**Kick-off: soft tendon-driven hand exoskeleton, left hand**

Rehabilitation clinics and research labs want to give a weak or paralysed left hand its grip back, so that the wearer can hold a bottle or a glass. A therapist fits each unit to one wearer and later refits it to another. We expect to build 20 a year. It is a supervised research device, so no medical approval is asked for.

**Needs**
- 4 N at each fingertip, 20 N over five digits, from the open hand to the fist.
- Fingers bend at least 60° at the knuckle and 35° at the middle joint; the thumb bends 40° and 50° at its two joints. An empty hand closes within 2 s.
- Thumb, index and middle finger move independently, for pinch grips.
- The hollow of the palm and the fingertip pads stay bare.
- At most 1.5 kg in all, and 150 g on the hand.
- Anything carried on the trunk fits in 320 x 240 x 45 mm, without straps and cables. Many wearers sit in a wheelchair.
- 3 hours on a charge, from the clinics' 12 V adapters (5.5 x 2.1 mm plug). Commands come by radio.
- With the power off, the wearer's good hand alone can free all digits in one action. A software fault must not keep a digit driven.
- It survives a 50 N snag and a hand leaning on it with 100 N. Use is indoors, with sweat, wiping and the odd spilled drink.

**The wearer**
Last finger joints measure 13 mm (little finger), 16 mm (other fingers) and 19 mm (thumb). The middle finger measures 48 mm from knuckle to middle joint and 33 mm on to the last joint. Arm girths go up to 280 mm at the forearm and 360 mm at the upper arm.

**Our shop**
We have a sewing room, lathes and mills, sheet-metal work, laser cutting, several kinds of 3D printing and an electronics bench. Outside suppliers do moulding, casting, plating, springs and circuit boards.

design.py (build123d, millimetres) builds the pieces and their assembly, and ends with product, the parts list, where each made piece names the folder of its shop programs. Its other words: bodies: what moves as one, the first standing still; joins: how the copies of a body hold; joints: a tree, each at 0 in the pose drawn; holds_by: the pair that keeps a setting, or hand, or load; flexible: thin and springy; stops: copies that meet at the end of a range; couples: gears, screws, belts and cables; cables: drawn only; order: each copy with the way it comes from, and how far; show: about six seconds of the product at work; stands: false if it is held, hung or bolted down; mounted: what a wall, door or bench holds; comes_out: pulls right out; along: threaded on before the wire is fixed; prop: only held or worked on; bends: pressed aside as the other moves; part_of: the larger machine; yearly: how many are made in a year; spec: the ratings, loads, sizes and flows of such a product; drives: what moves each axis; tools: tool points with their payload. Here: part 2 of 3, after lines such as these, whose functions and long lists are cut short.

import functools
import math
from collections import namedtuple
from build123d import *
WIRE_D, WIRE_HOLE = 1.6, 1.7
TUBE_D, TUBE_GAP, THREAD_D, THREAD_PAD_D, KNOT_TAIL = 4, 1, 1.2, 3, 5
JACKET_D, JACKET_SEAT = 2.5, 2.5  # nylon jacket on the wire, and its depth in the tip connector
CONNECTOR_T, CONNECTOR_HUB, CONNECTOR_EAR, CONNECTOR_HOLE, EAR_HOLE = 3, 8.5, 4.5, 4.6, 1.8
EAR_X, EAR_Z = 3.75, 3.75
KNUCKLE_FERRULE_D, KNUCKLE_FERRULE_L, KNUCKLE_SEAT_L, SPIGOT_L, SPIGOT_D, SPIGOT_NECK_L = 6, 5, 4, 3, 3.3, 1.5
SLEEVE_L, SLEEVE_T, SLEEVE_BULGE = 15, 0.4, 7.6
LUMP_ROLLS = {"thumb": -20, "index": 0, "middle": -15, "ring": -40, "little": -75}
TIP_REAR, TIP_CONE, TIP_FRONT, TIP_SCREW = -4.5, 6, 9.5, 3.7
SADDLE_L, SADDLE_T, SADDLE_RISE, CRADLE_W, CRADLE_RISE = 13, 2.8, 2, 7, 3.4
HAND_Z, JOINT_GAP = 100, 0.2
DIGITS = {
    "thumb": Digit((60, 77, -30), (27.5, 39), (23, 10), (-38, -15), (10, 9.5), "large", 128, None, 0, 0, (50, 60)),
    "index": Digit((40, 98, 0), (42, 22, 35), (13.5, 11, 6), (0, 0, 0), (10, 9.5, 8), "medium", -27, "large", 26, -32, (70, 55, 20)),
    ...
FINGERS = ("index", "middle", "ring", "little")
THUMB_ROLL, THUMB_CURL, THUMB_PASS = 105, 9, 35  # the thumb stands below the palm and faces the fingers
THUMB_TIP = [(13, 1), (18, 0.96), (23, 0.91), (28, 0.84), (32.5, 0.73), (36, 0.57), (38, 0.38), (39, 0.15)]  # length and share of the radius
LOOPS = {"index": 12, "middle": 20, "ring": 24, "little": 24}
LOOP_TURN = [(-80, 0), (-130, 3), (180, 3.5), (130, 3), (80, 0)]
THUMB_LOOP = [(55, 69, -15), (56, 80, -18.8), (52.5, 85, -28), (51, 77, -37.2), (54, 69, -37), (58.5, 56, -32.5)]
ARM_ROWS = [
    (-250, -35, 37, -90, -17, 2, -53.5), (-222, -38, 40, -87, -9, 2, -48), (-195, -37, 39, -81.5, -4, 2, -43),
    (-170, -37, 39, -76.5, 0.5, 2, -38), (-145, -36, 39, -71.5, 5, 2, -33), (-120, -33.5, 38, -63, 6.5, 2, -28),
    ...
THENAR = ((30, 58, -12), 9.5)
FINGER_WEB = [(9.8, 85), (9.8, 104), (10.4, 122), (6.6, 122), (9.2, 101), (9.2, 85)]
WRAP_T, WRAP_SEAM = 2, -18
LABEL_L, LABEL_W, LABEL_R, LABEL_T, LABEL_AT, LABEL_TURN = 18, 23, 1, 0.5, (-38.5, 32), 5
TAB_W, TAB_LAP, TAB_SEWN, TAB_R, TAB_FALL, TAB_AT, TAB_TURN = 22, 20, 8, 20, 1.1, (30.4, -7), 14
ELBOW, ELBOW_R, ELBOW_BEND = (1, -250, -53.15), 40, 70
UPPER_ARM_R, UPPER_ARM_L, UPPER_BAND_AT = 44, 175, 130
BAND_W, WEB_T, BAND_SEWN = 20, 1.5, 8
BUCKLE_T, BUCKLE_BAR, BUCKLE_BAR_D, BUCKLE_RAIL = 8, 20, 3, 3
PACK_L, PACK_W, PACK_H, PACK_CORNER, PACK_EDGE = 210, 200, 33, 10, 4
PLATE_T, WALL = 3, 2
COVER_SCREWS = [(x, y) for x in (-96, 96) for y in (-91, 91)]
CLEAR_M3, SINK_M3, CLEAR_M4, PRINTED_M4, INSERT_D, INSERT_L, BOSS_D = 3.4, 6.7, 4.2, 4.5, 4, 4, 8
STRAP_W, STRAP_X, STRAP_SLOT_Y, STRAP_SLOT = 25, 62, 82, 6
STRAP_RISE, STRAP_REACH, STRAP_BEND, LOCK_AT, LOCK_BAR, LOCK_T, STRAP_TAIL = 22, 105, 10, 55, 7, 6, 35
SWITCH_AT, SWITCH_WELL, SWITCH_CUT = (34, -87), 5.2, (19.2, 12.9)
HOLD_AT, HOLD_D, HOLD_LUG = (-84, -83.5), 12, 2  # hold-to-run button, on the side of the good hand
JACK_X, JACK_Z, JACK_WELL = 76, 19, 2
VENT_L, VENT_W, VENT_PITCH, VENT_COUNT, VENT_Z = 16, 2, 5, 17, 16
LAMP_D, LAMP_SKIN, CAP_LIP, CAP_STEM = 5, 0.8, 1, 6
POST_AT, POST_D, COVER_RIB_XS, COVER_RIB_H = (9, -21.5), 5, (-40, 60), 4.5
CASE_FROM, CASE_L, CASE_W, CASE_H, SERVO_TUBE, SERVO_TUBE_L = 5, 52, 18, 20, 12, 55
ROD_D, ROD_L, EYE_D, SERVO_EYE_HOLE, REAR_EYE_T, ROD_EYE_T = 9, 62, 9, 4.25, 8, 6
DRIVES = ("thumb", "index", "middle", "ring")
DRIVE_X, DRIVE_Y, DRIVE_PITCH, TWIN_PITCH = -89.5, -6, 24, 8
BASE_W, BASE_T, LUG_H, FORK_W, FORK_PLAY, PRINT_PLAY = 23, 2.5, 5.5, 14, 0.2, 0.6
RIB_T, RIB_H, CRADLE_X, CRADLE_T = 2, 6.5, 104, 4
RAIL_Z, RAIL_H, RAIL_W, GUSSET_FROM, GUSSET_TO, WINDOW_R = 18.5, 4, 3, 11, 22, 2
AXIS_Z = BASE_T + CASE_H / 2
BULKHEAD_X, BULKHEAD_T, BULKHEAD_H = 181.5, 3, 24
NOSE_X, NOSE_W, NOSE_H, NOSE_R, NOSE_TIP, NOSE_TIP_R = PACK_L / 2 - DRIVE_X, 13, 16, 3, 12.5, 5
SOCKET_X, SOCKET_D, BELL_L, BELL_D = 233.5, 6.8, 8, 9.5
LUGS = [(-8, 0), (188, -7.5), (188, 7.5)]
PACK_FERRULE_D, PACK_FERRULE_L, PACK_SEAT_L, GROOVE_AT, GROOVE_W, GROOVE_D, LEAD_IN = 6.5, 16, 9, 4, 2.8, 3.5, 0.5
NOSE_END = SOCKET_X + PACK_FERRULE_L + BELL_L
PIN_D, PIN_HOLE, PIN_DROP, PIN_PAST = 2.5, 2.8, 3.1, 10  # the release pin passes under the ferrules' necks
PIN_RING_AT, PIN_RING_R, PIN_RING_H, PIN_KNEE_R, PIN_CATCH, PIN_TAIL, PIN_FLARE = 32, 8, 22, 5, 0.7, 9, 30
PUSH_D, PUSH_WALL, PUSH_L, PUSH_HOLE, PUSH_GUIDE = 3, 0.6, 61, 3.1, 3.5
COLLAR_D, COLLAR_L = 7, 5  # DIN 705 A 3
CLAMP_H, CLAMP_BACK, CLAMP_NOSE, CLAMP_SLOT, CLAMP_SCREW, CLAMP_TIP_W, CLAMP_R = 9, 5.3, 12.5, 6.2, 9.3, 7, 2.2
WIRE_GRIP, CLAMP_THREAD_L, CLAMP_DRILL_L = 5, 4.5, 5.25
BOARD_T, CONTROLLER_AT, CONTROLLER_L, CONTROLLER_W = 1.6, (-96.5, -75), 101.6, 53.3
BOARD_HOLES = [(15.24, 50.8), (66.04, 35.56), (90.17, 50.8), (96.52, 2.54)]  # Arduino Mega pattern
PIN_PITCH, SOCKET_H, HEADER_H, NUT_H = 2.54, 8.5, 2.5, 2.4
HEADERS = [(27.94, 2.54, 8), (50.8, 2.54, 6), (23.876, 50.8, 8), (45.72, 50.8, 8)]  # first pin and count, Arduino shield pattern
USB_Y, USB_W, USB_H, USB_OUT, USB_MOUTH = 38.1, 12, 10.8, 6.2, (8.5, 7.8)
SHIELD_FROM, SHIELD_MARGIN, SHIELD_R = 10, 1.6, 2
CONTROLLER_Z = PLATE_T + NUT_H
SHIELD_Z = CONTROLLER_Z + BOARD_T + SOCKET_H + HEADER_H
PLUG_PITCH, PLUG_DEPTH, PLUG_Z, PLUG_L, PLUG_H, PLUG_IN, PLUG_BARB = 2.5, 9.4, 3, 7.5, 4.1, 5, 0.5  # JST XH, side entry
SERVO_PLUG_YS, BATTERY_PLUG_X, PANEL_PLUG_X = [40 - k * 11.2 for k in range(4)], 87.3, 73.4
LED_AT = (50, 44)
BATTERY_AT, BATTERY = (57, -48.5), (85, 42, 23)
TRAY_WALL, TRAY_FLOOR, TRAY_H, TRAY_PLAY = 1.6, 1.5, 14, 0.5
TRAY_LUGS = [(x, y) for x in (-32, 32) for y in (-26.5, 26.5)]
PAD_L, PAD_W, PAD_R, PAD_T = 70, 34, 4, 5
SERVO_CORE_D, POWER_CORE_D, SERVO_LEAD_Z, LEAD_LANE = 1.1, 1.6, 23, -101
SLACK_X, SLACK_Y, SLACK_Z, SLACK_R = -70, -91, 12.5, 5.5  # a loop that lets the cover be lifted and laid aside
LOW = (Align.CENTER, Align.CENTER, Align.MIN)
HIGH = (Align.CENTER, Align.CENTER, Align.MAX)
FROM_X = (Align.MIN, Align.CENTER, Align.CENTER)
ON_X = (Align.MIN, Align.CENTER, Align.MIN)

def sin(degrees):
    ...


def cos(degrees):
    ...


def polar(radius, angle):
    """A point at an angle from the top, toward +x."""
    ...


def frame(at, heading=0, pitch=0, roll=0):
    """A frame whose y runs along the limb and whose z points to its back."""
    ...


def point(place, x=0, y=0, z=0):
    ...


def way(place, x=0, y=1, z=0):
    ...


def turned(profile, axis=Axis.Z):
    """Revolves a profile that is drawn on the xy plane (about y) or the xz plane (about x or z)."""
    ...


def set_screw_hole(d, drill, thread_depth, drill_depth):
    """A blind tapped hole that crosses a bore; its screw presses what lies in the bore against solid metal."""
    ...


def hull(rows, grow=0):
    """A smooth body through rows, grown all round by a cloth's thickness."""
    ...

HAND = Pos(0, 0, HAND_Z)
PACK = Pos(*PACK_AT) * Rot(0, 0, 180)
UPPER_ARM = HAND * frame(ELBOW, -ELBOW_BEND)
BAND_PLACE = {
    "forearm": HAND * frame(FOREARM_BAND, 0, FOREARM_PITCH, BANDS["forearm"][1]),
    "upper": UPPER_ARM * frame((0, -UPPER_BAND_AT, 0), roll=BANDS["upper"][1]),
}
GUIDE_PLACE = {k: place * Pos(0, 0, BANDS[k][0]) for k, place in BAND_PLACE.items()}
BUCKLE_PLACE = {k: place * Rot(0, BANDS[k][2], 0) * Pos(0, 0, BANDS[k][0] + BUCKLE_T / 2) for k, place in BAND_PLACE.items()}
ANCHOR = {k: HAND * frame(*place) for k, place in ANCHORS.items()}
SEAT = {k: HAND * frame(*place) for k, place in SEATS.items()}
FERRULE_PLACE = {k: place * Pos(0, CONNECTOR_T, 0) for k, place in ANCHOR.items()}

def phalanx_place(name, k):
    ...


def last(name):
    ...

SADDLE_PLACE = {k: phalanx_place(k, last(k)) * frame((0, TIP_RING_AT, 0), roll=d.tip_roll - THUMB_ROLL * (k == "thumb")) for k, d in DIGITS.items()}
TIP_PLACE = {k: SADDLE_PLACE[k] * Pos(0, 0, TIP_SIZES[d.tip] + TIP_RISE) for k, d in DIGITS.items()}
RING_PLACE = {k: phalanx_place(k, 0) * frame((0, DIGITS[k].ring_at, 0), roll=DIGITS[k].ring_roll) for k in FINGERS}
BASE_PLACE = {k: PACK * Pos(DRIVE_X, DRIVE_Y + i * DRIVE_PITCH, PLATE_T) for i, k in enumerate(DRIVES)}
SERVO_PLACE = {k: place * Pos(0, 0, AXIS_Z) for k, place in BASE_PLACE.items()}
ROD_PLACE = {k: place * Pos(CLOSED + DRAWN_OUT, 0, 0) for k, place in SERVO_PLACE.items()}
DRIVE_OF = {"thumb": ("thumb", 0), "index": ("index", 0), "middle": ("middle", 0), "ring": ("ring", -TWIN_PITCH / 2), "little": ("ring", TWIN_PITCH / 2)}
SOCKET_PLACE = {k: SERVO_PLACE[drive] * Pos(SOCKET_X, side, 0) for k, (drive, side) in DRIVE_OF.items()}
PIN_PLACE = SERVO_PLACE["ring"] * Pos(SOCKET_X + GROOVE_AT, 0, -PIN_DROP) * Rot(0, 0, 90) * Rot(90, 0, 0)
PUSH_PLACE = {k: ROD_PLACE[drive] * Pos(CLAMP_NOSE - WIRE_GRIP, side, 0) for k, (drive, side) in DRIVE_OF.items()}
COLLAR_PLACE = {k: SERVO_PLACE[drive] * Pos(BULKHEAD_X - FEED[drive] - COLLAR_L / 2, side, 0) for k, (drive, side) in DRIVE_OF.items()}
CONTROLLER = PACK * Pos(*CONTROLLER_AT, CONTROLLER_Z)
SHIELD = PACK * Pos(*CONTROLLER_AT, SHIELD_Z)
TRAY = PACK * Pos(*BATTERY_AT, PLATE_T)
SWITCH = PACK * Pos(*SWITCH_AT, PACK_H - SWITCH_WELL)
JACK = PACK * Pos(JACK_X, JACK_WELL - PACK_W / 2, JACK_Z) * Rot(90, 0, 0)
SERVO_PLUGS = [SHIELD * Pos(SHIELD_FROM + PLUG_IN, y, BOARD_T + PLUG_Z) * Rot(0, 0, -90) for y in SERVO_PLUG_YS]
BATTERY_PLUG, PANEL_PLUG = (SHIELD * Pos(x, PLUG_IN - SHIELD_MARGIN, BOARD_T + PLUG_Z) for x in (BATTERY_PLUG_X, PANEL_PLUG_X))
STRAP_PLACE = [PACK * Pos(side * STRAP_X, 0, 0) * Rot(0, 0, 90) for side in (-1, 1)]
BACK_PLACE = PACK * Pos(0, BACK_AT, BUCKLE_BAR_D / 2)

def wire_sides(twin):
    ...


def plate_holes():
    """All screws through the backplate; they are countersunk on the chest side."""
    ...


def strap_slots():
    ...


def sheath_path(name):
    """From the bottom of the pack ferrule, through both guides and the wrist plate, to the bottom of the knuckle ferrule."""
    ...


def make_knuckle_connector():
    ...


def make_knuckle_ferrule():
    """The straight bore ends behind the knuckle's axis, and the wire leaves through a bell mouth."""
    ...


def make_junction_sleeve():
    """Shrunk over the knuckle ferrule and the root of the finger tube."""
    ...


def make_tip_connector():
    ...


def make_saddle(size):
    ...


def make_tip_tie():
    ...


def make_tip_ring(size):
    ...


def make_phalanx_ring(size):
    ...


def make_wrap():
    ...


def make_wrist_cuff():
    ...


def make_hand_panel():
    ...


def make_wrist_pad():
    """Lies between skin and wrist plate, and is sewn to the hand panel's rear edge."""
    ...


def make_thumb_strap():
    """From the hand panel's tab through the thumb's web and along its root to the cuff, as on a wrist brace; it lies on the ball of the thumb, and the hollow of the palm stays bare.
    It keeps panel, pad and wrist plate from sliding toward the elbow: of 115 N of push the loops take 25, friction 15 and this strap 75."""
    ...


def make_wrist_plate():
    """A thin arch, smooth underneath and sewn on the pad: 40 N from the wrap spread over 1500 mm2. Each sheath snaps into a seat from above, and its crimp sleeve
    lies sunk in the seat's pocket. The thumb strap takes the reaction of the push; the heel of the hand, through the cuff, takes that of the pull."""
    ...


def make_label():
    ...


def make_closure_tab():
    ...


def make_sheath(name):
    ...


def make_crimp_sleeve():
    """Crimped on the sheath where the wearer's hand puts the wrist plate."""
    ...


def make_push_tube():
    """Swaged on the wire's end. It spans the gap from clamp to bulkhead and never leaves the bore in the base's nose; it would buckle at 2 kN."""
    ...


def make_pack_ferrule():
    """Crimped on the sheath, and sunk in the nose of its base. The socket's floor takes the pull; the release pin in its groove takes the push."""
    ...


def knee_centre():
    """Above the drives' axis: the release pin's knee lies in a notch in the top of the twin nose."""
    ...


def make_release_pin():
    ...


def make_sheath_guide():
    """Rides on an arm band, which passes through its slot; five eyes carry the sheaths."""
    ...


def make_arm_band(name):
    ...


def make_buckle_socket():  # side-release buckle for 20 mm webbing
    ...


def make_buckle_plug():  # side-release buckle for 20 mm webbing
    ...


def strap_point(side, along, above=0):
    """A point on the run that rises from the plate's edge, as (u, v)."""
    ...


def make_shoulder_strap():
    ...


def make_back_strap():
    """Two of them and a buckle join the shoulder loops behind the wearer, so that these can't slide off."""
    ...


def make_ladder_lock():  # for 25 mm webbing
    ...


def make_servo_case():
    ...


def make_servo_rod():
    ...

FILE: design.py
def make_drive_base(twin=False):
    """The servo's thrust line lies between the floor and two rails, which run from the tops of the cheeks to the bulkhead, so the base doesn't bow.
    The rear bolt and its nut are reached through the open windows; the rod's bolt runs in the long one.
    The nose guides the push tube, holds the whole ferrule and lets the sheath out through a bell: a 50 N snag at its end gives 7 MPa at its root, and bypasses the push tube."""
    sides, top, post = wire_sides(twin), RAIL_Z + RAIL_H, CASE_FROM + CASE_L + CRADLE_T
    apart, pin_x = sides[-1] - sides[0], SOCKET_X + GROOVE_AT
    with BuildPart() as part:
        with BuildSketch():
            Polygon((LUGS[0][0], -BOSS_D / 2), (0, -BASE_W / 2), (LUGS[1][0], -BASE_W / 2), (LUGS[1][0], BASE_W / 2), (0, BASE_W / 2), (LUGS[0][0], BOSS_D / 2), align=None)
        extrude(amount=BASE_T)
        with Locations(*LUGS):
            Cylinder(BOSS_D / 2, LUG_H, align=LOW)
        with BuildSketch(Plane.XZ.offset(BASE_W / 2), Plane.XZ.offset(RIB_T - BASE_W / 2)):
            Rectangle(BULKHEAD_X + BULKHEAD_T, top, align=Align.MIN)
            for start, end in ((-EYE_D, GUSSET_FROM), (GUSSET_TO, post - CRADLE_T), (post, CRADLE_X - CRADLE_T / 2), (CRADLE_X + CRADLE_T / 2, BULKHEAD_X)):
                with Locations((start, RIB_H)):
                    RectangleRounded(end - start, RAIL_Z - RIB_H, WINDOW_R, align=Align.MIN, mode=Mode.SUBTRACT)
        extrude(amount=-RIB_T)
        with Locations((post, (RAIL_W - BASE_W) / 2, RAIL_Z), (post, (BASE_W - RAIL_W) / 2, RAIL_Z)):
            Box(BULKHEAD_X - post, RAIL_W, RAIL_H, align=ON_X)
        Box(EYE_D / 2, BASE_W, RIB_H, align=ON_X)
        with Locations((0, 0, RAIL_Z)):
            Box(EYE_D / 2, BASE_W, RAIL_H, align=ON_X)  # ties each cheek to its rail
        with BuildSketch(Plane.XZ) as cheek:
            Rectangle(EYE_D, BASE_T + CASE_H, align=(Align.CENTER, Align.MIN))
            fillet(cheek.vertices().group_by(Axis.Y)[-1], 1)
            with Locations((0, AXIS_Z)):
                Circle(PRINTED_M4 / 2, mode=Mode.SUBTRACT)
        extrude(amount=FORK_W / 2, both=True)
        with Locations((0, 0, RIB_H)):
            Box(EYE_D, REAR_EYE_T + PRINT_PLAY, 2 * CASE_H, align=LOW, mode=Mode.SUBTRACT)
        with Locations((CRADLE_X, 0, BASE_T)):
            Box(CRADLE_T, BASE_W, AXIS_Z - BASE_T, align=LOW)  # cradle for the servo's tube
        with Locations((CRADLE_X, 0, AXIS_Z)):
            Box(CRADLE_T, SERVO_TUBE + PRINT_PLAY, SERVO_TUBE + PRINT_PLAY, mode=Mode.SUBTRACT)
        with BuildSketch(Plane.YZ.offset(BULKHEAD_X)) as bulkhead:
            Rectangle(BASE_W, BULKHEAD_H, align=(Align.CENTER, Align.MIN))
            fillet(bulkhead.vertices().group_by(Axis.Y)[-1], 1.5)
        extrude(amount=BULKHEAD_T)
        with BuildSketch(Plane.YZ.offset(BULKHEAD_X)) as block:
            Rectangle(NOSE_W + apart, AXIS_Z + NOSE_H / 2, align=(Align.CENTER, Align.MIN))
            fillet(block.vertices().group_by(Axis.Y)[-1], NOSE_R)
        extrude(amount=NOSE_X - BULKHEAD_X)
        for x, wide, high, r in ((NOSE_X, NOSE_W, NOSE_H, NOSE_R), (NOSE_END, NOSE_TIP, NOSE_TIP, NOSE_TIP_R)):
            with BuildSketch(Plane.YZ.offset(x)):
                with Locations((0, AXIS_Z)):
                    RectangleRounded(wide + apart, high, r)
        loft()
        for share in (0, 0.5, 1):
            with BuildSketch(Plane.YZ.offset(NOSE_END - BELL_L * (1 - share))):
                with Locations((0, AXIS_Z)):
                    d = SOCKET_D + 0.2 + (BELL_D - SOCKET_D - 0.2) * share ** 2
                    SlotOverall(d + apart, d) if twin else Circle(d / 2)
        loft(mode=Mode.SUBTRACT)
        for side in sides:
            with Locations(Plane.YZ.offset(NOSE_END) * Pos(side, AXIS_Z)):
                CounterBoreHole(PUSH_GUIDE / 2, SOCKET_D / 2, NOSE_END - SOCKET_X, NOSE_END - BULKHEAD_X)
            with Locations(Plane.YZ.offset(SOCKET_X) * Pos(side, AXIS_Z)):
                CounterSinkHole(PUSH_GUIDE / 2, PUSH_GUIDE / 2 + LEAD_IN, LEAD_IN, 90)
        with Locations(Pos(pin_x, (NOSE_W + apart) / 2, AXIS_Z - PIN_DROP) * Rot(-90, 0, 0)):
            CounterSinkHole(PIN_HOLE / 2, PIN_HOLE / 2 + 2 * LEAD_IN, NOSE_W + apart, 90)
        if twin:
            with Locations((pin_x, 0, AXIS_Z + knee_centre())):
                Cylinder(PIN_KNEE_R + PIN_D / 2, 2 * PIN_D, rotation=(0, 90, 0), mode=Mode.SUBTRACT)
        with Locations(*LUGS):
            Cylinder(INSERT_D / 2, INSERT_L, align=LOW, mode=Mode.SUBTRACT)
            Cylinder(CLEAR_M3 / 2, LUG_H, align=LOW, mode=Mode.SUBTRACT)
    return part.part


def clamp_outline(twin):
    """Corners as (x, y, radius), anticlockwise; the slot takes the rod's eye, and the rod's shoulder keeps the clamp in line."""
    side, slot, tip = FORK_W / 2, (ROD_EYE_T + FORK_PLAY) / 2, FORK_W / 2 if twin else CLAMP_TIP_W / 2
    half = [(CLAMP_NOSE, tip, 1), *([] if twin else [(CLAMP_SLOT, side, 2)]), (-CLAMP_BACK, side, 0.5), (-CLAMP_BACK, slot, 0.5), (CLAMP_SLOT, slot, CLAMP_R)]
    return half + [(x, -y, r) for x, y, r in half[::-1]]


def make_wire_clamp(twin=False):
    corners = clamp_outline(twin)
    with BuildPart() as part:
        with BuildSketch() as plan:
            Polygon(*(c[:2] for c in corners), align=None)
            for x, y, r in corners:
                fillet(plan.vertices().sort_by_distance((x, y, 0))[0], r)
        extrude(amount=CLAMP_H / 2, both=True)
        Cylinder(CLEAR_M4 / 2, FORK_W, rotation=(90, 0, 0), mode=Mode.SUBTRACT)
        for side in wire_sides(twin):
            with Locations(Plane.YZ.offset(CLAMP_NOSE) * Pos(side, 0)):
                Hole(PUSH_HOLE / 2, WIRE_GRIP)
            with Locations((CLAMP_SCREW, side, CLAMP_H / 2)):
                add(set_screw_hole(3, 2.5, CLAMP_THREAD_L, CLAMP_DRILL_L), mode=Mode.SUBTRACT)
    return part.part


def make_stop_collar():  # DIN 705 A 3
    with BuildPart() as part:
        Cylinder(COLLAR_D / 2, COLLAR_L, rotation=(0, 90, 0))
        chamfer(part.edges().filter_by(GeomType.CIRCLE), 0.3)
        Cylinder(PUSH_D / 2, COLLAR_L, rotation=(0, 90, 0), mode=Mode.SUBTRACT)
        Cylinder(1, COLLAR_D, align=LOW, mode=Mode.SUBTRACT)
    return part.part


# ======== Chest pack

def make_backplate():
    """MDF, sealed all over with varnish, holes and edges too. Its screws take thread lock and 0.1 N m: 170 N, or 6.5 MPa in the countersinks, of the 10 that the board bears."""
    with BuildPart() as part:
        with BuildSketch():
            RectangleRounded(PACK_L, PACK_W, PACK_CORNER)
            with Locations(*strap_slots()):
                SlotCenterToCenter(STRAP_W, STRAP_SLOT, mode=Mode.SUBTRACT)
        extrude(amount=PLATE_T)
        with Locations(*(Pos(x, y) * Rot(180, 0, 0) for group in plate_holes() for x, y in group)):
            CounterSinkHole(CLEAR_M3 / 2, SINK_M3 / 2, counter_sink_angle=90)
    return part.part


def make_cover():
    """The face is shut against spills. The vents are in the wall that looks down when the pack is worn, below boards and battery."""
    high, top = PACK_H - PLATE_T, PACK_H - PLATE_T - WALL
    with BuildPart() as room:
        with BuildSketch():
            RectangleRounded(PACK_L - 2 * WALL, PACK_W - 2 * WALL, PACK_CORNER - WALL)
        extrude(amount=top)
        fillet(room.edges().group_by(Axis.Z)[-1], PACK_EDGE - WALL)
        with Locations(*COVER_SCREWS):
            Cylinder(BOSS_D / 2 + 0.5, top, align=LOW, mode=Mode.SUBTRACT)
        for x, y in COVER_SCREWS:
            with Locations((x + math.copysign(5, x), y, 0)):
                Box(10, WALL, top, align=LOW, mode=Mode.SUBTRACT)
        with Locations((DRIVE_X + CRADLE_X, DRIVE_Y - DRIVE_PITCH / 2, top - COVER_RIB_H)):
            Box(WALL, PACK_W, top, align=(Align.CENTER, Align.MIN, Align.MIN), mode=Mode.SUBTRACT)
        with Locations(*((DRIVE_X + CRADLE_X, DRIVE_Y + i * DRIVE_PITCH, AXIS_Z + SERVO_TUBE / 2 + PRINT_PLAY) for i in range(len(DRIVES)))):
            Box(WALL, SERVO_TUBE, top, align=LOW, mode=Mode.SUBTRACT)  # teeth that keep the servos in their cradles
        with Locations((0, DRIVE_Y - DRIVE_PITCH / 2, top - 2.5)):
            Box(PACK_L, WALL, top, align=LOW, mode=Mode.SUBTRACT)
        with Locations(*((x, 0, top - COVER_RIB_H) for x in COVER_RIB_XS)):
            Box(WALL, PACK_W, top, align=LOW, mode=Mode.SUBTRACT)
        with Locations((*BATTERY_AT, 0)):
            Box(BATTERY[0] + 2, BATTERY[1] + 2, top, align=LOW)  # no rib over the battery
        with Locations(POST_AT):
            Cylinder(POST_D / 2, top, align=LOW, mode=Mode.SUBTRACT)  # stands on the backplate when the cover is leant on
        with Locations((*SWITCH_AT, high - SWITCH_WELL - WALL)):
            Box(28, 22, top, align=LOW, mode=Mode.SUBTRACT)
        with Locations((JACK_X, WALL - PACK_W / 2, JACK_Z - PLATE_T)):
            Cylinder(8.5, 2 * JACK_WELL, rotation=(90, 0, 0), mode=Mode.SUBTRACT)
    with BuildPart() as part:
        with BuildSketch():
            RectangleRounded(PACK_L, PACK_W, PACK_CORNER)
        extrude(amount=high)
        fillet(part.edges().group_by(Axis.Z)[-1], PACK_EDGE)
        add(room.part, mode=Mode.SUBTRACT)
        with Locations(*COVER_SCREWS):
            Cylinder(INSERT_D / 2, INSERT_L, align=LOW, mode=Mode.SUBTRACT)
            Cylinder(CLEAR_M3 / 2, INSERT_L + 3, align=LOW, mode=Mode.SUBTRACT)
        with BuildSketch(Plane.YZ.offset(PACK_L / 2)):
            for i, drive in enumerate(DRIVES):
                with Locations((DRIVE_Y + i * DRIVE_PITCH, 0)):
                    RectangleRounded(NOSE_W + PRINT_PLAY + TWIN_PITCH * (drive == "ring"), 2 * AXIS_Z + NOSE_H + PRINT_PLAY, NOSE_R)
        extrude(amount=-WALL, mode=Mode.SUBTRACT)
        with GridLocations(2 * STRAP_X, PACK_W - WALL, 2, 2):
            Box(STRAP_W + 2, WALL, WEB_T + PRINT_PLAY, align=LOW, mode=Mode.SUBTRACT)
        with BuildSketch(Plane.YZ.offset(-PACK_L / 2)):
            with Locations((CONTROLLER_AT[1] + USB_Y, NUT_H + BOARD_T + USB_H / 2)):
                RectangleRounded(USB_W + 2, USB_H + 2, 1.5)
        extrude(amount=WALL, mode=Mode.SUBTRACT)
        with BuildSketch(Plane.XY.offset(high)):
            with Locations(SWITCH_AT):
                RectangleRounded(24, 17, 1.5)
        extrude(amount=-SWITCH_WELL, mode=Mode.SUBTRACT)
        with BuildSketch(Plane.XY.offset(high)):
            with Locations(SWITCH_AT):
                Rectangle(*SWITCH_CUT)
        extrude(amount=-SWITCH_WELL - WALL, mode=Mode.SUBTRACT)
        with Locations((CONTROLLER_AT[0] + LED_AT[0], CONTROLLER_AT[1] + LED_AT[1], top)):
            Cylinder(LAMP_D / 2, WALL - LAMP_SKIN, align=LOW, mode=Mode.SUBTRACT)  # the lamp shines through this skin
        with Locations((*HOLD_AT, top)):
            Cylinder(HOLD_D / 2 + 0.1, WALL, align=LOW, mode=Mode.SUBTRACT)
        with BuildSketch(Plane.XZ.offset(PACK_W / 2)):
            with Locations((0, VENT_Z - PLATE_T)):
                with GridLocations(VENT_PITCH, 1, VENT_COUNT, 1):
                    SlotOverall(VENT_L, VENT_W, rotation=90)
        extrude(amount=-WALL, mode=Mode.SUBTRACT)
        with Locations(Plane.XZ.offset(PACK_W / 2) * Pos(JACK_X, JACK_Z - PLATE_T)):
            CounterBoreHole(4.15, 6.5, JACK_WELL, JACK_WELL + WALL)
    return part.part


def make_battery_tray():
    long, wide = BATTERY[0] + 2 * TRAY_PLAY, BATTERY[1] + 2 * TRAY_PLAY
    with BuildPart() as part:
        with BuildSketch():
            RectangleRounded(long + 2 * TRAY_WALL, wide + 2 * TRAY_WALL, 3)
        extrude(amount=TRAY_H)
        with Locations(*TRAY_LUGS):
            Cylinder(BOSS_D / 2, LUG_H, align=LOW)
            Cylinder(INSERT_D / 2, INSERT_L, align=LOW, mode=Mode.SUBTRACT)
            Cylinder(CLEAR_M3 / 2, LUG_H, align=LOW, mode=Mode.SUBTRACT)
        with BuildSketch(Plane.XY.offset(TRAY_FLOOR)):
            RectangleRounded(long, wide, 3 - TRAY_WALL)
        extrude(amount=TRAY_H, mode=Mode.SUBTRACT)
        chamfer(part.faces().sort_by(Axis.Z)[-1].inner_wires()[0].edges(), 0.6)
        with BuildSketch():
            with GridLocations(long / 2 - 3, 1, 2, 1):
                RectangleRounded(long / 2 - 11, wide - 14, 4)
        extrude(amount=TRAY_FLOOR, mode=Mode.SUBTRACT)
    return part.part


def make_battery_pad():
    with BuildPart() as part:
        with BuildSketch():
            RectangleRounded(PAD_L, PAD_W, PAD_R)
        extrude(amount=PAD_T)
    return part.part


def make_battery():
    with BuildPart() as part:
        Box(*BATTERY, align=LOW)
        fillet(part.edges(), 2)
    return part.part


def header_pins(x, y, count):
    return [(x + k * PIN_PITCH, y) for k in range(count)]


def make_controller():  # Arduino Mega 2560
    sockets = [(27.94, 2.54, 8), (50.8, 2.54, 8), (73.66, 2.54, 8), (18.796, 50.8, 10), (45.72, 50.8, 8), (68.58, 50.8, 8)]
    with BuildPart() as part:
        with BuildSketch():
            Rectangle(CONTROLLER_L, CONTROLLER_W, align=Align.MIN)
            with Locations(*BOARD_HOLES):
                Circle(1.6, mode=Mode.SUBTRACT)
        extrude(amount=BOARD_T)
        with BuildSketch(Plane.XY.offset(BOARD_T)):
            for x, y, count in sockets:
                with Locations((x + (count - 1) * PIN_PITCH / 2 - 0.2 * (x > 70), y)):
                    Rectangle(count * PIN_PITCH, PIN_PITCH)
                with Locations(*header_pins(x, y, count)):
                    Rectangle(0.64, 0.64, mode=Mode.SUBTRACT)
            with Locations((95.25, 29.21)):
                Rectangle(2 * PIN_PITCH, 18 * PIN_PITCH)
        extrude(amount=SOCKET_H)
        with Locations((-USB_OUT, USB_Y, BOARD_T)):
            Box(16, USB_W, USB_H, align=ON_X)
        with Locations((-USB_OUT, USB_Y, BOARD_T + USB_H / 2)):
            Box(9, *USB_MOUTH, align=FROM_X, mode=Mode.SUBTRACT)
        with Locations((-1.8, 7.6, BOARD_T)):
            Box(13, 9, USB_H - 0.3, align=ON_X)
        with Locations((51, 27, BOARD_T)):
            Box(14, 14, 1.2, align=LOW)
    return part.part


def make_usb_cap():  # silicone dust plug for a USB-B socket, from the cover's outside
    with BuildPart() as part:
        with BuildSketch(Plane.YZ):
            RectangleRounded(USB_W + 5, USB_H + 5, 2.5)
        extrude(amount=-CAP_LIP)
        with BuildSketch(Plane.YZ):
            Rectangle(*USB_MOUTH)
        extrude(amount=WALL + CAP_STEM)
        chamfer(part.edges().group_by(Axis.X)[-1], LEAD_IN)
    return part.part


def make_shield():
    with BuildPart() as part:
        with BuildSketch():
            with Locations((SHIELD_FROM, -SHIELD_MARGIN)):
                RectangleRounded(CONTROLLER_L - SHIELD_FROM, CONTROLLER_W + 2 * SHIELD_MARGIN, SHIELD_R, align=Align.MIN)
            with Locations(*BOARD_HOLES):
                Circle(1.6, mode=Mode.SUBTRACT)
        extrude(amount=BOARD_T)
    return part.part


def make_pin_header(count):  # 2.54 mm, pins down
    with BuildPart() as part:
        with Locations((-PIN_PITCH / 2, 0, -HEADER_H)):
            Box(count * PIN_PITCH, PIN_PITCH, HEADER_H, align=ON_X)
        with BuildSketch(Plane.XY.offset(-HEADER_H)):
            with Locations(*header_pins(0, 0, count)):
                Rectangle(0.64, 0.64)
        extrude(amount=-6)
    return part.part


def make_plug(poles):  # JST XHP, from its nose toward -y
    wide = poles * PLUG_PITCH + 0.7
    with BuildPart() as part:
        with BuildSketch(Plane.XZ):
            Rectangle(wide, PLUG_H)
        extrude(amount=PLUG_L)
        with BuildSketch(Plane.XZ.offset(PLUG_L)):
            Rectangle(wide + 1.6, PLUG_H + 1.6)
        extrude(amount=-0.8)
        with BuildSketch(Plane.YZ):
            Polygon((-1, PLUG_H / 2), (-2.6, PLUG_H / 2 + PLUG_BARB), (-3, PLUG_H / 2 + PLUG_BARB), (-3.4, PLUG_H / 2), align=None)
        extrude(amount=wide / 2 - 2, both=True)
        with BuildSketch(Plane.XZ):
            with GridLocations(PLUG_PITCH, 1, poles, 1):
                Rectangle(1.8, 2.6)
        extrude(amount=PLUG_L, mode=Mode.SUBTRACT)
    return part.part


def make_plug_socket(poles):  # JST XH side-entry header, about its plug's nose
    wide, pins = poles * PLUG_PITCH + 2.4, PLUG_DEPTH - PLUG_IN
    with BuildPart() as part:
        with BuildSketch(Plane.XZ.offset(PLUG_IN)):
            Rectangle(wide, 2 * PLUG_Z)
        extrude(amount=-PLUG_DEPTH - 2)
        with BuildSketch(Plane.XZ.offset(PLUG_IN)):
            Rectangle(wide - 1.6, PLUG_H + 0.1)
        extrude(amount=-PLUG_IN, mode=Mode.SUBTRACT)
        with BuildSketch(Plane.XZ.offset(-2)):
            Rectangle(wide - 2.4, 2 * PLUG_Z)
        extrude(amount=-PLUG_DEPTH, mode=Mode.SUBTRACT)
        with Locations((0, -2.1, 0)):
            Box(wide - 5, 2.6, PLUG_Z, align=LOW, mode=Mode.SUBTRACT)  # window for the plug's barb
        for k in range(poles):
            with BuildSketch(Plane.YZ.offset((k - (poles - 1) / 2) * PLUG_PITCH)):
                Polygon((1, -0.3), (pins - 0.3, -0.3), (pins - 0.3, -PLUG_Z), (pins + 0.3, -PLUG_Z), (pins + 0.3, 0.3), (1, 0.3), align=None)
            extrude(amount=0.3, both=True)
    return part.part


def make_spacer():
    return turned([(1.6, 0), (2.25, 0), (2.25, SOCKET_H + HEADER_H), (1.6, SOCKET_H + HEADER_H)])


def make_rocker_switch():
    with BuildPart() as part:
        Box(21, 15, 2, align=LOW)
        Box(19, 12.7, 11, align=HIGH)
        with BuildSketch(Plane.XZ):
            Polygon((-8.3, 2), (8.3, 2), (8.3, 5), (0, 3.2), (-8.3, 3), align=None)
        extrude(amount=5, both=True)
        with Locations((-3.5, 0, -14), (3.5, 0, -14)):
            Box(0.8, 4.8, 6.2)
    return part.part


def make_hold_button():  # snap-in push-button; its rim stands above the cap, so that a sleeve doesn't press it
    r = HOLD_D / 2
    with BuildPart() as part:
        add(turned([(0, -WALL - 2), (r - 0.3, -WALL - 2), (r + 0.5, -WALL - 0.4), (r + 0.5, -WALL), (0, -WALL)]))
        Box(4 * r, 4, 4 * r, mode=Mode.INTERSECT)  # leaves two spring catches, which lock behind the cover's wall
        add(turned([(0, -12), (r, -12), (r, 0), (r + 1.5, 0), (r + 1.5, 2), (r - 1, 2), (r - 1, 1.5), (0, 1.5)]))
        with Locations((0, -HOLD_LUG, -14.5), (0, HOLD_LUG, -14.5)):
            Box(2.8, 0.8, 5.2)
    return part.part


def make_charge_socket():  # 5.5 x 2.1, M8 x 1
    return turned([(0, -13), (3.25, -13), (3.25, -8), (4, -8), (4, 0), (5, 0), (5, 2), (2.8, 2), (2.8, -7), (1, -7), (1, 1), (0, 1)])


# ======== Standard parts

def with_socket(profile, across, top, depth):
    with BuildPart() as part:
        add(turned(profile))
        with BuildSketch(Plane.XY.offset(top)):
            RegularPolygon(across / 2, 6, major_radius=False)
        extrude(amount=-depth, mode=Mode.SUBTRACT)
    return part.part


def make_countersunk_screw(length):  # ISO 10642 M3
    return with_socket([(0, -length), (1.15, -length), (1.5, 0.35 - length), (1.5, 1.5 - SINK_M3 / 2), (SINK_M3 / 2, 0), (0, 0)], 2, 0, 1.3)


def make_eye_bolt():  # ISO 7380 M4 x 20
    return with_socket([(0, -20), (1.55, -20), (2, -19.5), (2, 0), (3.8, 0), (3.8, 0.35), (3.4, 0.9), (2.6, 1.7), (1.55, 2.2), (0, 2.2)], 2.5, 2.2, 1.4)


def make_set_screw(d, length):  # ISO 4026
    return with_socket([(0, -length), (0.38 * d, -length), (d / 2, 0.12 * d - length), (d / 2, 0), (0, 0)], 0.48 * d, 0, 0.39 * min(length, 6))


def make_nut(d, across, high, collar=0):
    with BuildPart() as part:
        with BuildSketch():
            RegularPolygon(across / 2, 6, major_radius=False)
        extrude(amount=high)
        if collar:
            Cylinder(across / 2 - 0.3, high + collar, align=LOW)
        Hole(d / 2)
    return part.part


def make_insert():
    return turned([(1.5, -INSERT_L), (INSERT_D / 2, -INSERT_L), (INSERT_D / 2, 0), (1.5, 0)])



def crease(y, angle, side):
    """The fold on the palm side of a joint, as a polygon on the yz plane."""
    return Polygon(*[(y, 0), (y + side * 20 * sin(angle), -20 * cos(angle)), (y, -20)][::-side], align=None)


def make_phalanx(name, k):
    digit = DIGITS[name]
    long, root = digit.lengths[k], digit.radii[k]
    with BuildPart() as part:
        if k < last(name):
            end = digit.radii[k + 1]
            start = root - 0.4 if k or name == "thumb" else end
            with BuildSketch():
                with BuildLine():
                    Spline((start, 1), ((start + end) / 2 - 0.15 * bool(k), long / 2), (end - 0.05, long))
                    Polyline((end - 0.05, long), (0, long), (0, 1), (start, 1))
                make_face()
            revolve(axis=Axis.Y)
            with BuildSketch(Plane.YZ):
                crease(long, digit.flex[k + 1] / 2 + 6, -1)
            extrude(amount=20, both=True, mode=Mode.SUBTRACT)
            with Locations((0, long, 0)):
                Sphere(end, rotation=(90, 0, 0))
        elif name == "thumb":
            for y, share in THUMB_TIP:
                drift = THUMB_CURL * ((y - SADDLE_L) / (long - SADDLE_L)) ** 1.6
                with BuildSketch(Plane.XZ.offset(-y)):
                    with Locations((drift * cos(THUMB_ROLL), drift * sin(THUMB_ROLL))):
                        Circle(root * share)
            loft()
            with BuildSketch(Plane.XZ.offset(-1)):
                Circle(root)
            extrude(amount=1 - SADDLE_L)
        else:
            with BuildSketch():
                with BuildLine():
                    Polyline((0, long), (0, 1), (root, 1), (root, SADDLE_L))
                    Spline((root, SADDLE_L), (0.9 * root, long - 0.8 * root), (0.55 * root, long - 0.2 * root), (0, long), tangents=((0, 1), (-1, 0)))
                make_face()
            revolve(axis=Axis.Y)
        if k and k < last(name):
            with BuildSketch(Plane.YZ):
                crease(0, digit.flex[k] / 2, 1)
            extrude(amount=20, both=True, mode=Mode.SUBTRACT)
        Sphere(root + JOINT_GAP, rotation=(90, 0, 0), mode=Mode.SUBTRACT)
    return part.part


def make_forearm():
    thumb = DIGITS["thumb"]
    with BuildPart() as part:
        add(hull(ARM_ROWS))
        for name in FINGERS:
            (x, y, z), r = DIGITS[name].knuckle, DIGITS[name].radii[0]
            with BuildSketch(Plane.YZ.offset(x)):
                with Locations((y, z)):
                    Polygon((0, 0), (-r - 2, -4), (-r, -25), (25, -25), (25, 15), (-2, 15), align=None)
            extrude(amount=r + 2, both=True, mode=Mode.SUBTRACT)
        with BuildSketch():
            Polygon(*FINGER_WEB, align=None)
        extrude(amount=3, both=True)
        root, knuckle = Vector(THENAR[0]), Vector(thumb.knuckle)
        with BuildSketch(Plane(root, z_dir=knuckle - root)):
            Circle(THENAR[1])
        extrude(amount=(knuckle - root).length)
        for name, digit in DIGITS.items():
            with Locations(digit.knuckle):
                Sphere(digit.radii[0], rotation=(90, 0, 0), mode=Mode.SUBTRACT if name in FINGERS else Mode.ADD)
        with Locations(ELBOW):
            Sphere(ELBOW_R, rotation=(90, 0, 0))
    return part.part


def make_knuckle(name):
    with BuildPart() as part:
        Sphere(DIGITS[name].radii[0], rotation=(90, 0, 0))
    return part.part


def make_upper_arm():
    with BuildPart() as part:
        with BuildSketch():
            with BuildLine():
                Spline((ELBOW_R - 4, -17), (ELBOW_R + 1, -55), (UPPER_ARM_R, 25 - UPPER_BAND_AT), tangents=((0.2, -1), (0, -1)))
                FilletPolyline((UPPER_ARM_R, 25 - UPPER_BAND_AT), (UPPER_ARM_R, -UPPER_ARM_L), (0, -UPPER_ARM_L), radius=8)
                Polyline((0, -UPPER_ARM_L), (0, -17), (ELBOW_R - 4, -17))
            make_face()
        revolve(axis=Axis.Y)
        add(make_forearm().moved(UPPER_ARM.inverse() * HAND), mode=Mode.SUBTRACT)
    return part.part


# ======== Cables

def body_of(name, k):
    return f"{name} {('first', 'second', 'third')[k]} phalanx"


def stop(body, place, at=(0, 0, 0), toward=(0, 1, 0)):
    return [body, list(point(place, *at)), list(way(place, *toward))]


def smoothed(stops, first, final):
    """Points (body, place) between two stops, each passed halfway between the directions from the one before and to the one after."""
    places = [Vector(first[1]), *(at for _, at in stops), Vector(final[1])]
    return [first, *([body, list(at), list(((at - a).normalized() + (b - at).normalized()).normalized())] for (body, at), a, b in zip(stops, places, places[2:])), final]


def span_stops(name):
    """The tendon's way over a digit, from the junction sleeve to the tip connector."""
    digit, start, end = DIGITS[name], point(FERRULE_PLACE[name], y=SLEEVE_L), point(TIP_PLACE[name], y=TIP_REAR)
    knuckle, middle = phalanx_place(name, 0), phalanx_place(name, 1)
    crossing = lambda a, b, place: a + (b - a) * ((point(place) - a).dot(way(place)) / (b - a).dot(way(place)))
    if name == "thumb":
        over = point(knuckle * Rot(0, THUMB_PASS, 0), z=digit.radii[0] + TUBE_D / 2 + 0.3)
        stops = [(body_of(name, 0), over), (body_of(name, 0), crossing(over, end, middle * Pos(0, -TUBE_D, 0)))]
    else:
        under = point(RING_PLACE[name], z=digit.radii[1] + TUBE_D / 2 + 0.05)
        stops = [(body_of(name, 0), under), (body_of(name, 0), crossing(under, end, middle)), (body_of(name, 1), crossing(under, end, middle * Pos(0, digit.lengths[1] / 4, 0)))]
        if (start - point(knuckle)).dot(way(knuckle)) < 0:
            stops.insert(0, (body_of(name, 0), crossing(start, under, knuckle)))
    return smoothed(stops, stop("frame", FERRULE_PLACE[name], (0, SLEEVE_L, 0)), stop(body_of(name, last(name)), TIP_PLACE[name], (0, TIP_REAR, 0)))


def finger_tube(name):
    """Clear silicone tube, 4 x 3, held only at its root, on the barb under the junction sleeve. Its far end is free, so it is never stretched:
    the wire runs out of it as the digit bends."""
    return {"d": TUBE_D, "finish": "clear", "through": [stop("frame", FERRULE_PLACE[name], (0, KNUCKLE_FERRULE_L + SPIGOT_L, 0)), *span_stops(name)[:-1],
                                                        stop(body_of(name, last(name) - 1), TIP_PLACE[name], (0, TIP_REAR - TUBE_GAP, 0))]}


def wire_jacket(name):
    """Nylon 12 tube, 2.5 x 1.6, tight on the wire from the junction sleeve into the tip connector; it slides in the finger tube and always reaches back past the phalanx ring.
    Its 2200 N mm2 join the strand's 1900: the longest span, on the middle finger, then buckles at 35 N straight and 27 N half bent, where 4 N at the tip takes 22 and 20 N.
    Near a full fist the wire bows off the finger and the grip falls to 1 or 2 N. The jacket also keeps the strand off the skin"""
    return {"d": JACKET_D, "finish": "clear", "through": [*span_stops(name), stop(body_of(name, last(name)), TIP_PLACE[name], (0, TIP_REAR + JACKET_SEAT, 0))]}


def wire(name):
    """Stainless strand 1 x 19 from inside the push tube to the tip connector; its far end is fused, and the set screws have thread lock.
    It is a cycle's brake wire and a wear part: a full fist bends it to 990 MPa on the little finger, so it is changed at each new fitting and when a wire shows broken."""
    path = sheath_path(name)
    count = round(path.length / 15)
    return {"d": WIRE_D, "finish": "stainless steel", "through": [
        *(stop(f"{DRIVE_OF[name][0]} rod", PUSH_PLACE[name], (x, 0, 0), (1, 0, 0)) for x in (0, PUSH_L)),
        *(["frame", list(path @ (k / count)), list(path % (k / count))] for k in range(count + 1)),
        *span_stops(name), stop(body_of(name, last(name)), TIP_PLACE[name], (0, TIP_FRONT, 0))]}

def loop_stops(name):
    """From one ear of the connector round the digit's base to the other."""
    if name == "thumb":
        turn = [("frame", point(HAND, *at)) for at in THUMB_LOOP]
    else:
        place, r = phalanx_place(name, 0), DIGITS[name].radii[1] + THREAD_D / 2 + 0.1
        turn = [(body_of(name, 0), point(place, x, LOOPS[name] + ahead, z)) for angle, ahead in LOOP_TURN for x, z in [polar(r, angle)]]
    lead = lambda side, to: ("frame", point(ANCHOR[name], side * (EAR_X + 0.8), CONNECTOR_T + 1, EAR_Z + 0.5) * 0.85 + to * 0.15)
    return smoothed([lead(-1, turn[0][1]), *turn, lead(1, turn[-1][1])], ear_stop(name, -1, CONNECTOR_T, 1), ear_stop(name, 1, CONNECTOR_T, -1))


def ear_stop(name, side, y, toward):
    return stop("frame", ANCHOR[name], (side * EAR_X, y, EAR_Z), (0, toward, 0))


def knuckle_loop(name):
    """Elastic cord, knotted taut behind the connector with the digit straight; a full fist stretches it by a fifth. It holds the sheath's end on its knuckle
    with about 5 N. The rest of the push's reaction goes through the wrist plate and the thumb strap."""
    knot = stop("frame", ANCHOR[name], (0, -2, EAR_Z - 0.5), (-1, 0, 0))
    tail = stop("frame", ANCHOR[name], (KNOT_TAIL, -KNOT_TAIL, EAR_Z - 1), (-1, 1, 0))
    return {"d": THREAD_D, "finish": "black fabric", "through": [tail, knot, ear_stop(name, -1, 0, 1), *loop_stops(name), ear_stop(name, 1, 0, -1), knot]}


def loop_pad(name):
    """Silicone tube on the loop, where it bears on the digit's underside"""
    return {"d": THREAD_PAD_D, "finish": "clear", "through": loop_stops(name)[-5:-2] if name == "thumb" else loop_stops(name)[3:-3]}


def into_plug(plug, poles, pin):
    """The last two stops of a core: the back and the nose of its cavity."""
    return [stop("frame", plug, ((pin - (poles + 1) / 2) * PLUG_PITCH, y, 0)) for y in (-PLUG_L, 0)]


def servo_core(i, pin):
    """Pulse, supply or return of a servo: through the fork of its base and along the pack's wall to the shield."""
    pitch = SERVO_CORE_D + 0.1
    y, lane, z = DRIVE_Y + i * DRIVE_PITCH, LEAD_LANE - (pin - 2) * pitch, SERVO_LEAD_Z + (i - 1.5) * pitch
    return {"d": SERVO_CORE_D, "finish": ("white rubber", "red rubber", "black rubber")[pin - 1], "through": [
        *(stop("frame", PACK, (DRIVE_X + x, y + (pin - 2) * pitch, high), (-1, 0, 0)) for x, high in ((CASE_FROM, SERVO_LEAD_Z), (-3.5, z))),
        *(stop("frame", PACK, (lane, along, z), (0, -1, 0)) for along in (y - 8, CONTROLLER_AT[1] + SERVO_PLUG_YS[i] + 9)), *into_plug(SERVO_PLUGS[i], 3, pin)]}


def power_core(finish, plug, poles, pin, *stops, d=POWER_CORE_D):
    return {"d": d, "finish": f"{finish} rubber", "through": [*(stop("frame", PACK, at, toward) for at, toward in stops), *into_plug(plug, poles, pin)]}


def power_cores():
    """From the battery and its thermistor, the switch and the charge socket along the pack's lower margin to their plugs."""
    end, (x, y), lug, tail = BATTERY_AT[0] - BATTERY[0] / 2, SWITCH_AT, PACK_H - SWITCH_WELL - 15, JACK_WELL + 11 - PACK_W / 2
    back, lane = (-1, 0, 0), lambda pin: SLACK_Y - (pin - 1) * (POWER_CORE_D + 0.2)

    def panel_core(finish, pin, terminal, toward, joins_at):
        turn = CONTROLLER_AT[0] + PANEL_PLUG_X - 12
        return power_core(finish, PANEL_PLUG, 6, pin + 2, (terminal, toward), ((joins_at, lane(pin), SLACK_Z), back), ((SLACK_X, lane(pin), SLACK_Z), back),
                          ((SLACK_X - SLACK_R, lane(pin), SLACK_Z + SLACK_R), (0, 0, 1)), *(((at, lane(pin), SLACK_Z + 2 * SLACK_R), (1, 0, 0)) for at in (SLACK_X, turn)))

    def hold_core(pin):
        """From the hold-to-run button, with a loop of slack, to the panel plug's first two pins."""
        left, along, high, on = HOLD_AT[0], HOLD_AT[1] + HOLD_LUG * (3 - 2 * pin), PACK_H - 15, (1, 0, 0)
        return power_core("white", PANEL_PLUG, 6, pin, ((left - 1.4, along, high), back), ((left - 4, along, high), back), ((left - 8, along, high - 4), (0, 0, -1)),
                          ((left - 4, along, high - 8), on), ((left + 6, along, high - 8), on), ((CONTROLLER_AT[0] + PANEL_PLUG_X - 15, along, high + 4), on), d=SERVO_CORE_D)

    return [
        power_core("yellow", BATTERY_PLUG, 3, 1, ((end, -68, 15.5), back), ((end - 5, -79, 15.8), (0, -1, 0)), ((end - 17, -92, 19.5), (-1, 0, 0.3)), d=SERVO_CORE_D),
        power_core("red", BATTERY_PLUG, 3, 2, ((end, -66, 18), back), ((end - 5, -78, 18), (0, -1, 0)), ((end - 16, -90, 21), (-1, 0, 0.2))),
        power_core("black", BATTERY_PLUG, 3, 3, ((end, -63, 20.5), back), ((end - 7, -78, 20.5), (0, -1, 0)), ((end - 15, -87.5, 22), (-1, 0, 0.1))),
        panel_core("red", 1, (x - 3.9, y, lug), back, x - 18),
        panel_core("red", 2, (x + 3.5, y - 2.4, lug), (-1, -1.5, 0), x - 5),
        panel_core("red", 3, (JACK_X - 3.25, tail + 1, JACK_Z), back, x + 12),
        panel_core("black", 4, (JACK_X - 2.3, tail - 1, JACK_Z - 2.3), (-1, 0, -0.5), x + 14),
        hold_core(1), hold_core(2),
    ]


# ======== Assembly

FLIP, ACROSS = Rot(180, 0, 0), Rot(90, 0, 0)
DRIVE_HOLES, TRAY_HOLES, COVER_HOLES, STUD_HOLES = plate_holes()
EYE_PLACES = [*SERVO_PLACE.values(), *ROD_PLACE.values()]
LOCK_U, LOCK_V = strap_point(-1, LOCK_AT, (BUCKLE_BAR_D + WEB_T) / 2)
LOCK = Pos(LOCK_U, 0, LOCK_V) * Rot(0, STRAP_RISE, 0)


def sized(field, size):
    return [name for name, digit in DIGITS.items() if getattr(digit, field) == size]


if __name__ == "__main__":
    connector, knuckle_ferrule, sleeve, tip, tie = make_knuckle_connector(), make_knuckle_ferrule(), make_junction_sleeve(), make_tip_connector(), make_tip_tie()
    saddle, tip_ring, phalanx_ring = make_saddle("medium"), make_tip_ring("medium"), make_phalanx_ring("large")
    pack_ferrule, guide, socket, plug = make_pack_ferrule(), make_sheath_guide(), make_buckle_socket(), make_buckle_plug()
    strap, lock, base, case, rod, clamp = make_shoulder_strap(), make_ladder_lock(), make_drive_base(), make_servo_case(), make_servo_rod(), make_wire_clamp()
    bolt, lock_nut, nut, insert, spacer, header = make_eye_bolt(), make_nut(4, 7, 3.2, 1.8), make_nut(3, 5.5, NUT_H), make_insert(), make_spacer(), make_pin_header(8)
    tip_screw, wire_screw = make_set_screw(2, 2), make_set_screw(3, 4)
    plate_screw, stud, board_nut = make_countersunk_screw(8), make_countersunk_screw(25), make_nut(3, 5.5, NUT_H, 1.6)
    servo_plug, servo_socket = make_plug(3), make_plug_socket(3)
    push_tube, collar, collar_screw, crimp, back_strap = make_push_tube(), make_stop_collar(), make_set_screw(2, 3), make_crimp_sleeve(), make_back_strap()
    assembly = Compound(children=[
        HAND * make_forearm(),  # Dummy forearm-1
        UPPER_ARM * make_upper_arm(),  # Dummy upper arm-1
        phalanx_place("thumb", 0) * make_phalanx("thumb", 0),  # Dummy thumb first phalanx-1
        phalanx_place("thumb", 1) * make_phalanx("thumb", 1),  # Dummy thumb second phalanx-1
        phalanx_place("index", 0) * make_knuckle("index"),  # Dummy index knuckle-1
        phalanx_place("index", 0) * make_phalanx("index", 0),  # Dummy index first phalanx-1
        phalanx_place("index", 1) * make_phalanx("index", 1),  # Dummy index second phalanx-1
        phalanx_place("index", 2) * make_phalanx("index", 2),  # Dummy index third phalanx-1
        phalanx_place("middle", 0) * make_knuckle("middle"),  # Dummy middle knuckle-1
        phalanx_place("middle", 0) * make_phalanx("middle", 0),  # Dummy middle first phalanx-1
        phalanx_place("middle", 1) * make_phalanx("middle", 1),  # Dummy middle second phalanx-1
        phalanx_place("middle", 2) * make_phalanx("middle", 2),  # Dummy middle third phalanx-1
        phalanx_place("ring", 0) * make_knuckle("ring"),  # Dummy ring knuckle-1
        phalanx_place("ring", 0) * make_phalanx("ring", 0),  # Dummy ring first phalanx-1
        phalanx_place("ring", 1) * make_phalanx("ring", 1),  # Dummy ring second phalanx-1
        phalanx_place("ring", 2) * make_phalanx("ring", 2),  # Dummy ring third phalanx-1
        phalanx_place("little", 0) * make_knuckle("little"),  # Dummy little knuckle-1
        phalanx_place("little", 0) * make_phalanx("little", 0),  # Dummy little first phalanx-1
        phalanx_place("little", 1) * make_phalanx("little", 1),  # Dummy little second phalanx-1
        phalanx_place("little", 2) * make_phalanx("little", 2),  # Dummy little third phalanx-1
        HAND * make_hand_panel(),  # Hand panel-1
        HAND * make_wrap(),  # Wrap-1
        HAND * make_wrist_cuff(),  # Wrist cuff-1
        HAND * frame((*LABEL_AT, WRAP_SEAM - LABEL_T), LABEL_TURN) * make_label(),  # Label-1
        HAND * frame((*TAB_AT, WRAP_SEAM), TAB_TURN, roll=90) * make_closure_tab(),  # Closure tab-1
        HAND * make_thumb_strap(),  # Thumb strap-1
        HAND * make_wrist_pad(),  # Wrist pad-1
        HAND * make_wrist_plate(),  # Wrist plate-1
        *[place * crimp for place in SEAT.values()],  # Crimp sleeve
        *[place * connector for place in ANCHOR.values()],  # Knuckle connector
        *[place * knuckle_ferrule for place in FERRULE_PLACE.values()],  # Knuckle ferrule
        *[place * Rot(0, LUMP_ROLLS[name], 0) * sleeve for name, place in FERRULE_PLACE.items()],  # Junction sleeve
        *[place * tip for place in TIP_PLACE.values()],  # Tip connector
        *[place * Pos(0, TIP_SCREW, WIRE_D / 2 + 2) * tip_screw for place in TIP_PLACE.values()],  # Tip set screw
        *[place * tie for place in TIP_PLACE.values()],  # Tip tie
        SADDLE_PLACE["thumb"] * make_saddle("large"),  # Large saddle-1
        *[SADDLE_PLACE[name] * saddle for name in sized("tip", "medium")],  # Medium saddle
        SADDLE_PLACE["little"] * make_saddle("small"),  # Small saddle-1
        SADDLE_PLACE["thumb"] * make_tip_ring("large"),  # Large tip ring-1
        *[SADDLE_PLACE[name] * tip_ring for name in sized("tip", "medium")],  # Medium tip ring
        SADDLE_PLACE["little"] * make_tip_ring("small"),  # Small tip ring-1
        *[RING_PLACE[name] * phalanx_ring for name in sized("ring", "large")],  # Large phalanx ring
        RING_PLACE["ring"] * make_phalanx_ring("medium"),  # Medium phalanx ring-1
        RING_PLACE["little"] * Rot(0, 0, 180) * make_phalanx_ring("small"),  # Small phalanx ring-1
        Pos(point(ANCHOR["thumb"])) * make_sheath("thumb"),  # Thumb sheath-1
        Pos(point(ANCHOR["index"])) * make_sheath("index"),  # Index sheath-1
        Pos(point(ANCHOR["middle"])) * make_sheath("middle"),  # Middle sheath-1
        Pos(point(ANCHOR["ring"])) * make_sheath("ring"),  # Ring sheath-1
        Pos(point(ANCHOR["little"])) * make_sheath("little"),  # Little sheath-1
        *[place * guide for place in GUIDE_PLACE.values()],  # Sheath guide
        BAND_PLACE["forearm"] * make_arm_band("forearm"),  # Forearm band-1
        BAND_PLACE["upper"] * make_arm_band("upper"),  # Upper arm band-1
        *[place * socket for place in (*BUCKLE_PLACE.values(), BACK_PLACE)],  # Buckle socket
        *[place * plug for place in (*BUCKLE_PLACE.values(), BACK_PLACE)],  # Buckle plug
        PACK * make_backplate(),  # Backplate-1
        PACK * Pos(0, 0, PLATE_T) * make_cover(),  # Cover-1
        *[place * strap for place in STRAP_PLACE],  # Shoulder strap
        *[place * LOCK * lock for place in STRAP_PLACE],  # Ladder lock
        *[BACK_PLACE * Rot(0, 0, turn) * back_strap for turn in (180, 0)],  # Back strap
        *[BASE_PLACE[name] * base for name in DRIVES[:3]],  # Drive base
        BASE_PLACE["ring"] * make_drive_base(twin=True),  # Twin drive base-1
        *[place * case for place in SERVO_PLACE.values()],  # Servo case
        *[place * rod for place in ROD_PLACE.values()],  # Servo rod
        *[ROD_PLACE[name] * clamp for name in DRIVES[:3]],  # Wire clamp
        ROD_PLACE["ring"] * make_wire_clamp(twin=True),  # Twin wire clamp-1
        *[place * ACROSS * Pos(0, 0, FORK_W / 2) * bolt for place in EYE_PLACES],  # Eye bolt
        *[place * ACROSS * FLIP * Pos(0, 0, FORK_W / 2) * lock_nut for place in EYE_PLACES],  # Lock nut
        *[ROD_PLACE[drive] * Pos(CLAMP_SCREW, side, PUSH_D / 2 + 4) * wire_screw for drive, side in DRIVE_OF.values()],  # Wire set screw
        *[place * push_tube for place in PUSH_PLACE.values()],  # Push tube
        *[place * collar for place in COLLAR_PLACE.values()],  # Stop collar
        *[place * Pos(0, 0, PUSH_D / 2 + 3) * collar_screw for place in COLLAR_PLACE.values()],  # Collar set screw
        *[place * pack_ferrule for place in SOCKET_PLACE.values()],  # Pack ferrule
        PIN_PLACE * make_release_pin(),  # Release pin-1
        *[PACK * Pos(x, y, PLATE_T) * FLIP * insert for x, y in DRIVE_HOLES + TRAY_HOLES + COVER_HOLES],  # Insert
        *[PACK * Pos(x, y, 0) * FLIP * plate_screw for x, y in DRIVE_HOLES + TRAY_HOLES + COVER_HOLES],  # Plate screw
        *[PACK * Pos(x, y, 0) * FLIP * stud for x, y in STUD_HOLES],  # Board screw
        *[PACK * Pos(x, y, PLATE_T) * nut for x, y in STUD_HOLES],  # Stud nut
        *[PACK * Pos(x, y, SHIELD_Z + BOARD_T) * board_nut for x, y in STUD_HOLES],  # Board nut
        *[PACK * Pos(x, y, CONTROLLER_Z + BOARD_T) * spacer for x, y in STUD_HOLES],  # Spacer
        CONTROLLER * make_controller(),  # Controller-1
        PACK * Pos(-PACK_L / 2, CONTROLLER_AT[1] + USB_Y, CONTROLLER_Z + BOARD_T + USB_H / 2) * make_usb_cap(),  # USB cap-1
        SHIELD * make_shield(),  # Shield-1
        *[SHIELD * Pos(x, y, 0) * header for x, y, count in HEADERS if count == 8],  # Long pin header
        SHIELD * Pos(*HEADERS[1][:2], 0) * make_pin_header(6),  # Short pin header-1
        *[place * servo_socket for place in SERVO_PLUGS],  # Servo socket
        BATTERY_PLUG * make_plug_socket(3),  # Battery socket-1
        PANEL_PLUG * make_plug_socket(6),  # Panel socket-1
        *[place * servo_plug for place in SERVO_PLUGS],  # Servo plug
        BATTERY_PLUG * make_plug(3),  # Battery plug-1
        PANEL_PLUG * make_plug(6),  # Panel plug-1
        TRAY * make_battery_tray(),  # Battery tray-1
        TRAY * Pos(0, 0, TRAY_FLOOR) * make_battery(),  # Battery-1
        TRAY * Pos(0, 0, PACK_H - PLATE_T - WALL - PAD_T) * make_battery_pad(),  # Battery pad-1
        SWITCH * make_rocker_switch(),  # Power switch-1
        PACK * Pos(*HOLD_AT, PACK_H) * make_hold_button(),  # Hold button-1
        JACK * make_charge_socket(),  # Charge socket-1
        JACK * FLIP * Pos(0, 0, WALL) * make_nut(8, 13, 4),  # Socket nut-1
    ])


# ======== Product

UP, DOWN = [0, 0, 1], [0, 0, -1]
NUMBER = {name: i + 1 for i, name in enumerate(DIGITS)}
DUMMY = "jointed dummy arm, left"
SERVO = "linear servo actuator L16-R, 50 mm stroke, 63:1, 6 V 0.65 A, 100 N"
BUCKLE = "side-release buckle for 20 mm webbing"
SKIN, CLOTH, WHITE, BLACK = "#e3b496 plastic", "#241f23 fabric", "white plastic", "black plastic"


def copies(piece, *numbers):
    return [f"{piece}-{n}" for n in numbers]


def by_size(name, field, piece):
    size = getattr(DIGITS[name], field)
    return f"{size.capitalize()} {piece}-{sized(field, size).index(name) + 1}"


def phalanx(name, k):
    return f"Dummy {body_of(name, k)}-1"


def sheath(name):
    return f"{name.capitalize()} sheath-1"


def drive_copy(name, piece):
    return f"Twin {piece.lower()}-1" if name == "ring" else f"{piece}-{NUMBER[name]}"


def wires_of(drive):
    return [NUMBER[name] for name in DIGITS if DRIVE_OF[name][0] == drive]


def lug_numbers(drive):
    return range(3 * NUMBER[drive] - 2, 3 * NUMBER[drive] + 1)


def tip_copies(name):
    return [by_size(name, "tip", "saddle"), by_size(name, "tip", "tip ring"), *(f"{piece}-{NUMBER[name]}" for piece in ("Tip connector", "Tip set screw", "Tip tie"))]


def made(piece, material, finish, **more):
    return {piece: {"folder": piece.lower().replace(" ", "_"), "material": material, "finish": finish, **more}}


def put(what, toward, travel):
    return {"put": what if isinstance(what, list) else [what], "from": [round(v, 4) for v in toward], "travel": travel}


def laid(what, how):
    return {"put": [what], "in_place": how}


def drive_steps(name):
    n, left, right = NUMBER[name], way(PACK, 0, -1, 0), way(PACK)
    return {"group": f"{name} drive", "steps": [
        {"put": [drive_copy(name, "Drive base")]}, put(copies("Insert", *lug_numbers(name)), DOWN, 10),
        put([f"Servo case-{n}", f"Servo rod-{n}"], UP, 35), put(drive_copy(name, "Wire clamp"), UP, 25),
        put(copies("Eye bolt", n, n + 4), left, 30), put(copies("Lock nut", n, n + 4), right, 15)]}


def cable_steps(name):
    """The sheath's fittings. The finger tube is pushed on its barb and bound first, and the junction sleeve is then shrunk over both."""
    n, ahead = NUMBER[name], way(ANCHOR[name])
    return {"group": f"{name} cable", "steps": [
        {"put": [f"Crimp sleeve-{n}"]}, laid(sheath(name), "threaded"), put(f"Pack ferrule-{n}", way(PACK, -1, 0, 0), 12),
        put(f"Knuckle connector-{n}", ahead, 11), put(f"Knuckle ferrule-{n}", ahead, 8), put(f"Junction sleeve-{n}", ahead, 12)]}
